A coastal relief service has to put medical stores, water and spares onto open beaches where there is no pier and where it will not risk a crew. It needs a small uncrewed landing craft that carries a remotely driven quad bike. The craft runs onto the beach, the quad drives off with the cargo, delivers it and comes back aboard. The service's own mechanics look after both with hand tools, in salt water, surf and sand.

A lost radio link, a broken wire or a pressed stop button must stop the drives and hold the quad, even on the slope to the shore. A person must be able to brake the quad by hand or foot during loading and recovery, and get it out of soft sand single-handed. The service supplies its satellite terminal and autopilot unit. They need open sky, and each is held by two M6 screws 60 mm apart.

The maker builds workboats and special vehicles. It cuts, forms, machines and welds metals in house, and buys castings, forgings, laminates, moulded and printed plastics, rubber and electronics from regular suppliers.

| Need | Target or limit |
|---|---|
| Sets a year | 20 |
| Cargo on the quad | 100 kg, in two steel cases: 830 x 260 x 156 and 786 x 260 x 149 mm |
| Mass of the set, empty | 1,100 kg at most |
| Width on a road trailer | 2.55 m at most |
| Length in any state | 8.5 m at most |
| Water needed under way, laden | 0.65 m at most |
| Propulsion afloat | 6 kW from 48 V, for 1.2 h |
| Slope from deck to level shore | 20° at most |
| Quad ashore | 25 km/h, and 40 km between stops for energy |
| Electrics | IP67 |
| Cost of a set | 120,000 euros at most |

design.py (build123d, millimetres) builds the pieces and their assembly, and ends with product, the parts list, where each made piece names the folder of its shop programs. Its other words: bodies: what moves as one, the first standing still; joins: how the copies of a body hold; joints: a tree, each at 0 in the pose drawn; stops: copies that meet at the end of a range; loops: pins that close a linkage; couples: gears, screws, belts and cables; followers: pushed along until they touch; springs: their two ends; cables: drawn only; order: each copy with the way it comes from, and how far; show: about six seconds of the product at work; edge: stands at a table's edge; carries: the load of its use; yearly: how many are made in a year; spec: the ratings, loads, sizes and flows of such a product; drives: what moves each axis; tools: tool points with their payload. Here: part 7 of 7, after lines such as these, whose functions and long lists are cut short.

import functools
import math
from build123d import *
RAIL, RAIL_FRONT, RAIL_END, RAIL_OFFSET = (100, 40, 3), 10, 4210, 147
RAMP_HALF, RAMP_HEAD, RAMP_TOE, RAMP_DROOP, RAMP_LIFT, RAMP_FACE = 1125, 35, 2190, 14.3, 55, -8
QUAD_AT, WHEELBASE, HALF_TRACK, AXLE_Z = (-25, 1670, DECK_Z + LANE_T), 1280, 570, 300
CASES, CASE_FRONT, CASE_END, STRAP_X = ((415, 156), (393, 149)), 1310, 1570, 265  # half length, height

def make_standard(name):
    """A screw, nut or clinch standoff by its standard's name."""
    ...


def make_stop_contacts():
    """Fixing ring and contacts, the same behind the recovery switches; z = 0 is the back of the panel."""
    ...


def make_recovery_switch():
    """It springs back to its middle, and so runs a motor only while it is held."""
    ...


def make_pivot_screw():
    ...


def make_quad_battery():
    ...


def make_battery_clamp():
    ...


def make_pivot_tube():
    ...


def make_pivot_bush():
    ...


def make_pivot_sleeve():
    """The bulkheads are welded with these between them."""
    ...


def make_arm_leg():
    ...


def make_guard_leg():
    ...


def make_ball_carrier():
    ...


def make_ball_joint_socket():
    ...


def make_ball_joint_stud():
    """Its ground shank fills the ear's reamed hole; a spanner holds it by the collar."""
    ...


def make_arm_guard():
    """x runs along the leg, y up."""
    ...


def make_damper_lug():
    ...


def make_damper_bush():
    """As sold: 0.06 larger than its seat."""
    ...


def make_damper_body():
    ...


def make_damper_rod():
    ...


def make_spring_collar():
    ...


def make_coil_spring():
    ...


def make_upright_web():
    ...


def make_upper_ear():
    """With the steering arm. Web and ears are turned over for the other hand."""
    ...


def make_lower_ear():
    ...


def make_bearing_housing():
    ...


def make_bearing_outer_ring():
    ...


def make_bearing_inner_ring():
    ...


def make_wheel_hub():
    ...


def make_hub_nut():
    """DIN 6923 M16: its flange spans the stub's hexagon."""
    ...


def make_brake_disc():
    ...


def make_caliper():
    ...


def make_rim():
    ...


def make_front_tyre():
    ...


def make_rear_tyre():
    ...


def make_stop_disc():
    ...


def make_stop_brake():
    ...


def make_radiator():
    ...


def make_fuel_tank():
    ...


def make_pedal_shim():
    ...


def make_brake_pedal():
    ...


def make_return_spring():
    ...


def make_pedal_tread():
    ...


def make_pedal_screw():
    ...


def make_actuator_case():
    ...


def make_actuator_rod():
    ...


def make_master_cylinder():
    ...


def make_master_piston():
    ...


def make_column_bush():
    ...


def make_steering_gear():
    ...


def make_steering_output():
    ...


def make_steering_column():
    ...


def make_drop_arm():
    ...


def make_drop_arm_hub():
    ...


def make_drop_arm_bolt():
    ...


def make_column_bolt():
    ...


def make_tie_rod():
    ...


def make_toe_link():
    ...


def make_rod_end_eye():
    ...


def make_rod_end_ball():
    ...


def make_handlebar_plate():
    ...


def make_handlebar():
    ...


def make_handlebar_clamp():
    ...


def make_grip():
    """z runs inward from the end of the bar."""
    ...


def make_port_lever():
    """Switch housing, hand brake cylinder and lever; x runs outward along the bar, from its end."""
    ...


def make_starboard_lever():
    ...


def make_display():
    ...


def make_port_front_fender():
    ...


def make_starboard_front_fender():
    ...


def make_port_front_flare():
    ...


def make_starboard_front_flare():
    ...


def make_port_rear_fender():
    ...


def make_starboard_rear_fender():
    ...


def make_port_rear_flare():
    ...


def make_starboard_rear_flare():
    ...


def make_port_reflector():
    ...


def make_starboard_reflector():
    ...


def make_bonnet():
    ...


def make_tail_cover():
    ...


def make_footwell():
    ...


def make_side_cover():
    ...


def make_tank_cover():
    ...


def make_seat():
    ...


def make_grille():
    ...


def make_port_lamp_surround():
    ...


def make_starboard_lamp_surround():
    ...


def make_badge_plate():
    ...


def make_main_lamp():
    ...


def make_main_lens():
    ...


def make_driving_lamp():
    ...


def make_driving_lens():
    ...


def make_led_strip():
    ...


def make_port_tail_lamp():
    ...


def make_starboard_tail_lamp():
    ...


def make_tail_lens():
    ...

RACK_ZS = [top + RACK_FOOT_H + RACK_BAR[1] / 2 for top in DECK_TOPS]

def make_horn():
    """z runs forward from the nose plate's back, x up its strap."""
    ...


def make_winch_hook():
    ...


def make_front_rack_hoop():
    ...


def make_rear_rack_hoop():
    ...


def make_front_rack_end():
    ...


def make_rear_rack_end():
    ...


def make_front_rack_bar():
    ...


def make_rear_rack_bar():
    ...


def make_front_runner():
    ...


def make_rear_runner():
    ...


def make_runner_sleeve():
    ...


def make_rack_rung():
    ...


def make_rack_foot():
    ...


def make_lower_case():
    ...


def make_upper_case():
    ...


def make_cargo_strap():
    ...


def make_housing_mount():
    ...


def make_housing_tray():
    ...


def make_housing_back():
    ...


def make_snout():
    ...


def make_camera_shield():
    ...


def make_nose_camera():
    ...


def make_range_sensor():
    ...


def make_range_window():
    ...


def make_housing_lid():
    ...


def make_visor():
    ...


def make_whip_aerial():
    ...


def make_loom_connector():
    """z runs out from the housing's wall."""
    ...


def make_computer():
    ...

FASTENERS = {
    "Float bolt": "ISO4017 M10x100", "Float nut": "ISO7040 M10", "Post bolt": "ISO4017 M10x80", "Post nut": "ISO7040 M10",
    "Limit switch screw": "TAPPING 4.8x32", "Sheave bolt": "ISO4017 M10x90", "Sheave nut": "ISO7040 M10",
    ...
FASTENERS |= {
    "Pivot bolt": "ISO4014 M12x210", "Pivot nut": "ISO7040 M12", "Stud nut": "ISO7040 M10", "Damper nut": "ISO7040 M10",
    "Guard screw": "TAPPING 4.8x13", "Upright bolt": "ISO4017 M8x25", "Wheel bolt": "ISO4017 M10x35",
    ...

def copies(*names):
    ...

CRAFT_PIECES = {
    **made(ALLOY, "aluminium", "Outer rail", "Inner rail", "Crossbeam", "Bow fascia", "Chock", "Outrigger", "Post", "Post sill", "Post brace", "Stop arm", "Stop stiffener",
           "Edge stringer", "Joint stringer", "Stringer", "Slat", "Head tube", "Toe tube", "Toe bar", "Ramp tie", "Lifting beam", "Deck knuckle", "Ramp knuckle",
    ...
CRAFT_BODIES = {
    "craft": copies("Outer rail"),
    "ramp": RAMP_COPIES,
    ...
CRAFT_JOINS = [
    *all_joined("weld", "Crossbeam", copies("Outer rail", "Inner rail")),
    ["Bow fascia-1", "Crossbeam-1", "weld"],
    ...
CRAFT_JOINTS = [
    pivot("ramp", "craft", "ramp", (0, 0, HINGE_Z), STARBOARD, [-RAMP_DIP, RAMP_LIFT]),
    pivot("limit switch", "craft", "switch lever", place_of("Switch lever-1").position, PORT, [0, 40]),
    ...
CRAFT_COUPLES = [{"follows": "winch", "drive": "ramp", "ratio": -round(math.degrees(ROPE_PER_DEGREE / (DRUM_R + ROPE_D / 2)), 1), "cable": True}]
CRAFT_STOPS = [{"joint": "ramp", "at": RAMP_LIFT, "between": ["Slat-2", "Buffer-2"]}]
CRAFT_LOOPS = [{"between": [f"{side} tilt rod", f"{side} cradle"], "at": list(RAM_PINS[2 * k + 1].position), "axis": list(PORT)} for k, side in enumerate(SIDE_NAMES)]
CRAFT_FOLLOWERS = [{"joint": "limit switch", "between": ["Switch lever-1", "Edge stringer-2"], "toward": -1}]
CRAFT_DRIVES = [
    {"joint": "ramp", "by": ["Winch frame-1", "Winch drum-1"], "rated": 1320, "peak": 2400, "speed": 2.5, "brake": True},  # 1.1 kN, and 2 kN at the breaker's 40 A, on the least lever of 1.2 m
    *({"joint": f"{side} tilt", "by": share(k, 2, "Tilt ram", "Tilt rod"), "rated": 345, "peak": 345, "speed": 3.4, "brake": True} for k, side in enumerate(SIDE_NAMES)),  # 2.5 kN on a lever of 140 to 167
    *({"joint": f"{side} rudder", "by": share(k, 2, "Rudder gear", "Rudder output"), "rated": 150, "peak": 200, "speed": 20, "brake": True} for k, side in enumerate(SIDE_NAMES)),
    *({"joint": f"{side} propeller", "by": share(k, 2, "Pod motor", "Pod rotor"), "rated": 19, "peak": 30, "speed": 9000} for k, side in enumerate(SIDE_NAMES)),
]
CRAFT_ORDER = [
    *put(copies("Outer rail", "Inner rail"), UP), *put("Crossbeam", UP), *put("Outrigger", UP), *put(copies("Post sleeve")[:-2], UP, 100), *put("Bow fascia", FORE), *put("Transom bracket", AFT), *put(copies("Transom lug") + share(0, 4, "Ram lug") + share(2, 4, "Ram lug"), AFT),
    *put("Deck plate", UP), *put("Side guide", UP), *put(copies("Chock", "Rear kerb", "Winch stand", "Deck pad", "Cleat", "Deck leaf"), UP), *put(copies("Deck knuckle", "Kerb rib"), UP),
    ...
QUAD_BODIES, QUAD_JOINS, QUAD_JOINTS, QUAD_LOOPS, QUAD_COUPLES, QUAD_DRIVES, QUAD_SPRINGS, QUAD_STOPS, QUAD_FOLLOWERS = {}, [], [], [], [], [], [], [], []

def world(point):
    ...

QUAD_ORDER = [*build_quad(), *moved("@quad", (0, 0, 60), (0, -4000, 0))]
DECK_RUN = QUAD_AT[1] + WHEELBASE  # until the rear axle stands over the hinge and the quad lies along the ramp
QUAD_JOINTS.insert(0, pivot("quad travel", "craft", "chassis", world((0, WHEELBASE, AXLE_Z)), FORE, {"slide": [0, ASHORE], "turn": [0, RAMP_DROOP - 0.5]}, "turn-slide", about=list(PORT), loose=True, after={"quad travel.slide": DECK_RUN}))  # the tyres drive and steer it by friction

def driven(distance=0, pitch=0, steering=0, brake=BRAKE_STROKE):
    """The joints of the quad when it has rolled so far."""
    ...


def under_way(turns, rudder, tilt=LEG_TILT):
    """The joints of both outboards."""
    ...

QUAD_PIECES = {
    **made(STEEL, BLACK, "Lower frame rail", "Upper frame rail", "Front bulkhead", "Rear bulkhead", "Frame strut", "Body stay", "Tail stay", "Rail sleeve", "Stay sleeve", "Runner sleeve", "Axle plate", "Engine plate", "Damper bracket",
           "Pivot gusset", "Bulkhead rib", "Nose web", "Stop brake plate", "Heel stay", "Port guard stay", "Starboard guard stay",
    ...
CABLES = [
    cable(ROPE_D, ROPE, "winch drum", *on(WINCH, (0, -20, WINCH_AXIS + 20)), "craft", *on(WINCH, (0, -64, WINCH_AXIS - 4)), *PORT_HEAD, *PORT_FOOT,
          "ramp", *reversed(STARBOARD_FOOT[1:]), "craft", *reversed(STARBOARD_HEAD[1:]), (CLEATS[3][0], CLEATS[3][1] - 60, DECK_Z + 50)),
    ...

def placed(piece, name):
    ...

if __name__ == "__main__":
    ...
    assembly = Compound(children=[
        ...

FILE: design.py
        *placed(make_stop_disc(), "Stop disc"),  # Stop disc
        *placed(make_stop_brake(), "Stop brake"),  # Stop brake
        *placed(make_standard(FASTENERS["Stop brake bolt"]), "Stop brake bolt"),  # Stop brake bolt
        *placed(make_standard(FASTENERS["Silencer bolt"]), "Silencer bolt"),  # Silencer bolt
        *placed(make_standard(FASTENERS["Silencer nut"]), "Silencer nut"),  # Silencer nut
        *placed(make_column_bush(), "Column bush"),  # Column bush
        *placed(make_steering_gear(), "Steering gear"),  # Steering gear
        *placed(make_steering_output(), "Steering output"),  # Steering output
        *placed(make_drop_arm(), "Drop arm"),  # Drop arm
        *placed(make_drop_arm_hub(), "Drop arm hub"),  # Drop arm hub
        *placed(make_steering_column(), "Steering column"),  # Steering column
        *placed(make_handlebar_plate(), "Handlebar plate"),  # Handlebar plate
        *placed(make_handlebar(), "Handlebar"),  # Handlebar
        *placed(make_handlebar_clamp(), "Handlebar clamp"),  # Handlebar clamp
        *placed(make_standard(FASTENERS["Steering gear bolt"]), "Steering gear bolt"),  # Steering gear bolt
        *placed(make_grip(), "Grip"),  # Grip
        *placed(make_starboard_lever(), "Starboard lever"),  # Starboard lever
        *placed(make_standard(FASTENERS["Lever screw"]), "Lever screw"),  # Lever screw
        *placed(make_port_lever(), "Port lever"),  # Port lever
        *placed(make_standard(FASTENERS["Clamp nut"]), "Clamp nut"),  # Clamp nut
        *placed(make_display(), "Display"),  # Display
        *placed(make_standard(FASTENERS["Unit screw"]), "Unit screw"),  # Unit screw
        *placed(make_drop_arm_bolt(), "Drop arm bolt"),  # Drop arm bolt
        *placed(make_standard(FASTENERS["Column nut"]), "Column nut"),  # Column nut
        *placed(make_column_bolt(), "Column bolt"),  # Column bolt
        *placed(make_bearing_housing(), "Bearing housing"),  # Bearing housing
        *placed(make_upright_web(), "Upright web"),  # Upright web
        *placed(make_upper_ear(), "Upper ear"),  # Upper ear
        *placed(make_lower_ear(), "Lower ear"),  # Lower ear
        *placed(make_damper_bush(), "Damper bush"),  # Damper bush
        *placed(make_pivot_screw(), "Damper bolt"),  # Damper bolt
        *placed(make_bearing_outer_ring(), "Bearing outer ring"),  # Bearing outer ring
        *placed(make_bearing_inner_ring(), "Bearing inner ring"),  # Bearing inner ring
        *placed(make_wheel_hub(), "Wheel hub"),  # Wheel hub
        *placed(make_brake_disc(), "Brake disc"),  # Brake disc
        *placed(make_caliper(), "Caliper"),  # Caliper
        *placed(make_standard(FASTENERS["Upright bolt"]), "Upright bolt"),  # Upright bolt
        *placed(make_hub_nut(), "Hub nut"),  # Hub nut
        *placed(make_pivot_tube(), "Pivot tube"),  # Pivot tube
        *placed(make_guard_leg(), "Guard leg"),  # Guard leg
        *placed(make_arm_leg(), "Arm leg"),  # Arm leg
        *placed(make_ball_carrier(), "Ball carrier"),  # Ball carrier
        *placed(make_pivot_bush(), "Pivot bush"),  # Pivot bush
        *placed(make_ball_joint_socket(), "Ball joint socket"),  # Ball joint socket
        *placed(make_ball_joint_stud(), "Ball joint stud"),  # Ball joint stud
        *placed(make_pivot_sleeve(), "Pivot sleeve"),  # Pivot sleeve
        *placed(make_arm_guard(), "Arm guard"),  # Arm guard
        *placed(make_standard(FASTENERS["Guard screw"]), "Guard screw"),  # Guard screw
        *placed(make_standard(FASTENERS["Pivot bolt"]), "Pivot bolt"),  # Pivot bolt
        *placed(make_standard(FASTENERS["Pivot nut"]), "Pivot nut"),  # Pivot nut
        *placed(make_standard(FASTENERS["Stud nut"]), "Stud nut"),  # Stud nut
        *placed(make_damper_lug(), "Damper lug"),  # Damper lug
        *placed(make_damper_body(), "Damper body"),  # Damper body
        *placed(make_spring_collar(), "Spring collar"),  # Spring collar
        *placed(make_damper_rod(), "Damper rod"),  # Damper rod
        *placed(make_coil_spring(), "Coil spring"),  # Coil spring
        *placed(make_standard(FASTENERS["Damper nut"]), "Damper nut"),  # Damper nut
        *placed(make_rim(), "Rim"),  # Rim
        *placed(make_front_tyre(), "Front tyre"),  # Front tyre
        *placed(make_standard(FASTENERS["Wheel bolt"]), "Wheel bolt"),  # Wheel bolt
        *placed(make_rear_tyre(), "Rear tyre"),  # Rear tyre
        *placed(make_brake_pedal(), "Brake pedal"),  # Brake pedal
        *placed(make_pedal_tread(), "Pedal tread"),  # Pedal tread
        *placed(make_actuator_case(), "Actuator case"),  # Actuator case
        *placed(make_actuator_rod(), "Actuator rod"),  # Actuator rod
        *placed(make_master_cylinder(), "Master cylinder"),  # Master cylinder
        *placed(make_master_piston(), "Master piston"),  # Master piston
        *placed(make_standard(FASTENERS["Pedal post"]), "Pedal post"),  # Pedal post
        *placed(make_standard(FASTENERS["Jam nut"]), "Jam nut"),  # Jam nut
        *placed(make_standard(FASTENERS["Anchor post"]), "Anchor post"),  # Anchor post
        *placed(make_return_spring(), "Return spring"),  # Return spring
        *placed(make_pedal_screw(), "Pedal screw"),  # Pedal screw
        *placed(make_pedal_shim(), "Pedal shim"),  # Pedal shim
        *placed(make_standard(FASTENERS["Seat bolt"]), "Seat bolt"),  # Seat bolt
        *placed(make_quad_battery(), "Quad battery"),  # Quad battery
        *placed(make_battery_clamp(), "Battery clamp"),  # Battery clamp
        *placed(make_standard(FASTENERS["Panel screw"]), "Panel screw"),  # Panel screw
        *placed(make_fuel_tank(), "Fuel tank"),  # Fuel tank
        *placed(make_seat(), "Seat"),  # Seat
        *placed(make_side_cover(), "Side cover"),  # Side cover
        *placed(make_tank_cover(), "Tank cover"),  # Tank cover
        *placed(make_tie_rod(), "Tie rod"),  # Tie rod
        *placed(make_rod_end_eye(), "Rod end eye"),  # Rod end eye
        *placed(make_rod_end_ball(), "Rod end ball"),  # Rod end ball
        *placed(make_standard(FASTENERS["Rod end bolt"]), "Rod end bolt"),  # Rod end bolt
        *placed(make_standard(FASTENERS["Rod end nut"]), "Rod end nut"),  # Rod end nut
        *placed(make_toe_link(), "Toe link"),  # Toe link
        *placed(make_winch_hook(), "Winch hook"),  # Winch hook
        *placed(make_starboard_lamp_surround(), "Starboard lamp surround"),  # Starboard lamp surround
        *placed(make_port_lamp_surround(), "Port lamp surround"),  # Port lamp surround
        *placed(make_radiator(), "Radiator"),  # Radiator
        *placed(make_grille(), "Grille"),  # Grille
        *placed(make_badge_plate(), "Badge plate"),  # Badge plate
        *placed(make_horn(), "Horn"),  # Horn
        *placed(make_standard(FASTENERS["Horn bolt"]), "Horn bolt"),  # Horn bolt
        *placed(make_standard(FASTENERS["Heel nut"]), "Heel nut"),  # Heel nut
        *placed(make_main_lamp(), "Main lamp"),  # Main lamp
        *placed(make_main_lens(), "Main lens"),  # Main lens
        *placed(make_standard(FASTENERS["Lamp nut"]), "Lamp nut"),  # Lamp nut
        *placed(make_driving_lamp(), "Driving lamp"),  # Driving lamp
        *placed(make_driving_lens(), "Driving lens"),  # Driving lens
        *placed(make_led_strip(), "LED strip"),  # LED strip
        *placed(make_footwell(), "Footwell"),  # Footwell
        *placed(make_starboard_front_flare(), "Starboard front flare"),  # Starboard front flare
        *placed(make_starboard_front_fender(), "Starboard front fender"),  # Starboard front fender
        *placed(make_starboard_reflector(), "Starboard reflector"),  # Starboard reflector
        *placed(make_port_front_flare(), "Port front flare"),  # Port front flare
        *placed(make_port_front_fender(), "Port front fender"),  # Port front fender
        *placed(make_port_reflector(), "Port reflector"),  # Port reflector
        *placed(make_bonnet(), "Bonnet"),  # Bonnet
        *placed(make_front_rack_hoop(), "Front rack hoop"),  # Front rack hoop
        *placed(make_front_rack_end(), "Front rack end"),  # Front rack end
        *placed(make_front_rack_bar(), "Front rack bar"),  # Front rack bar
        *placed(make_front_runner(), "Front runner"),  # Front runner
        *placed(make_rack_rung(), "Rack rung"),  # Rack rung
        *placed(make_rack_foot(), "Rack foot"),  # Rack foot
        *placed(make_runner_sleeve(), "Runner sleeve"),  # Runner sleeve
        *placed(make_standard(FASTENERS["Rack bolt"]), "Rack bolt"),  # Rack bolt
        *placed(make_standard(FASTENERS["Rack nut"]), "Rack nut"),  # Rack nut
        *placed(make_starboard_tail_lamp(), "Starboard tail lamp"),  # Starboard tail lamp
        *placed(make_tail_lens(), "Tail lens"),  # Tail lens
        *placed(make_standard(FASTENERS["Tail lamp bolt"]), "Tail lamp bolt"),  # Tail lamp bolt
        *placed(make_port_tail_lamp(), "Port tail lamp"),  # Port tail lamp
        *placed(make_starboard_rear_flare(), "Starboard rear flare"),  # Starboard rear flare
        *placed(make_starboard_rear_fender(), "Starboard rear fender"),  # Starboard rear fender
        *placed(make_port_rear_flare(), "Port rear flare"),  # Port rear flare
        *placed(make_port_rear_fender(), "Port rear fender"),  # Port rear fender
        *placed(make_tail_cover(), "Tail cover"),  # Tail cover
        *placed(make_rear_rack_hoop(), "Rear rack hoop"),  # Rear rack hoop
        *placed(make_rear_rack_end(), "Rear rack end"),  # Rear rack end
        *placed(make_rear_rack_bar(), "Rear rack bar"),  # Rear rack bar
        *placed(make_rear_runner(), "Rear runner"),  # Rear runner
        *placed(make_housing_tray(), "Housing tray"),  # Housing tray
        *placed(make_standard(FASTENERS["Board standoff"]), "Board standoff"),  # Board standoff
        *placed(make_computer(), "Computer"),  # Computer
        *placed(make_loom_connector(), "Loom connector"),  # Loom connector
        *placed(make_snout(), "Snout"),  # Snout
        *placed(make_range_sensor(), "Range sensor"),  # Range sensor
        *placed(make_range_window(), "Range window"),  # Range window
        *placed(make_camera_shield(), "Camera shield"),  # Camera shield
        *placed(make_nose_camera(), "Nose camera"),  # Nose camera
        *placed(make_standard(FASTENERS["Aerial nut"]), "Aerial nut"),  # Aerial nut
        *placed(make_housing_back(), "Housing back"),  # Housing back
        *placed(make_recovery_switch(), "Recovery switch"),  # Recovery switch
        *placed(make_stop_contacts(), "Recovery contacts"),  # Recovery contacts
        *placed(make_housing_mount(), "Housing mount"),  # Housing mount
        *placed(make_standard(FASTENERS["Housing bolt"]), "Housing bolt"),  # Housing bolt
        *placed(make_standard(FASTENERS["Housing nut"]), "Housing nut"),  # Housing nut
        *placed(make_housing_lid(), "Housing lid"),  # Housing lid
        *placed(make_whip_aerial(), "Whip aerial"),  # Whip aerial
        *placed(make_visor(), "Visor"),  # Visor
        *placed(make_standard(FASTENERS["Visor screw"]), "Visor screw"),  # Visor screw
        *placed(make_lower_case(), "Lower case"),  # Lower case
        *placed(make_upper_case(), "Upper case"),  # Upper case
        *placed(make_cargo_strap(), "Cargo strap"),  # Cargo strap
    ])

product = {
    "name": "Uncrewed landing craft with resupply quad",
    "yearly": 20,
    "pieces": {**{name: {"bought": what} for name, what in FASTENERS.items()}, **CRAFT_PIECES, **QUAD_PIECES},
    "bodies": CRAFT_BODIES | QUAD_BODIES,
    "joins": CRAFT_JOINS + QUAD_JOINS,
    "joints": CRAFT_JOINTS + QUAD_JOINTS,
    "stops": CRAFT_STOPS + QUAD_STOPS,
    "loops": CRAFT_LOOPS + QUAD_LOOPS,
    "couples": CRAFT_COUPLES + QUAD_COUPLES,
    "followers": CRAFT_FOLLOWERS + QUAD_FOLLOWERS,
    "springs": QUAD_SPRINGS,
    "drives": CRAFT_DRIVES + QUAD_DRIVES,
    "tools": [{"on": "Rear rack bar-1", "at": list(world((0, (CASE_FRONT + CASE_END) / 2, RACK_ZS[1]))), "payload_kg": 100}],
    "carries": [{"on": copies("Rear runner"), "newtons": 1000}],
    "cables": CABLES,
    "order": CRAFT_ORDER + QUAD_ORDER,
    "edge": [0, 1, RAIL_END],
    "show": [
        {"move": {"ramp": RAMP_LIFT, **under_way(0, 0), **driven()}, "seconds": 1},
        {"move": under_way(3, 30) | driven(), "seconds": 0.6, "steady": True},
        {"move": under_way(6, 0) | driven(), "seconds": 0.6, "steady": True},
        {"move": {"ramp": 0, "selector": 50, **under_way(6, 0, tilt=0), **driven(steering=25, brake=0)}, "seconds": 1.2},
        {"move": {"throttle": 40, **driven(brake=0)}, "seconds": 0.5},
        {"move": driven(QUAD_AT[1], brake=0), "seconds": 1.3, "steady": True},
        {"move": driven(DECK_RUN, RAMP_DROOP - 0.5, brake=0), "seconds": 1, "steady": True},
    ],
    "spec": {
        "grams": 920000,
        "volts": 48, "watts": 6000, "run_hours": 1.2,
    },
}
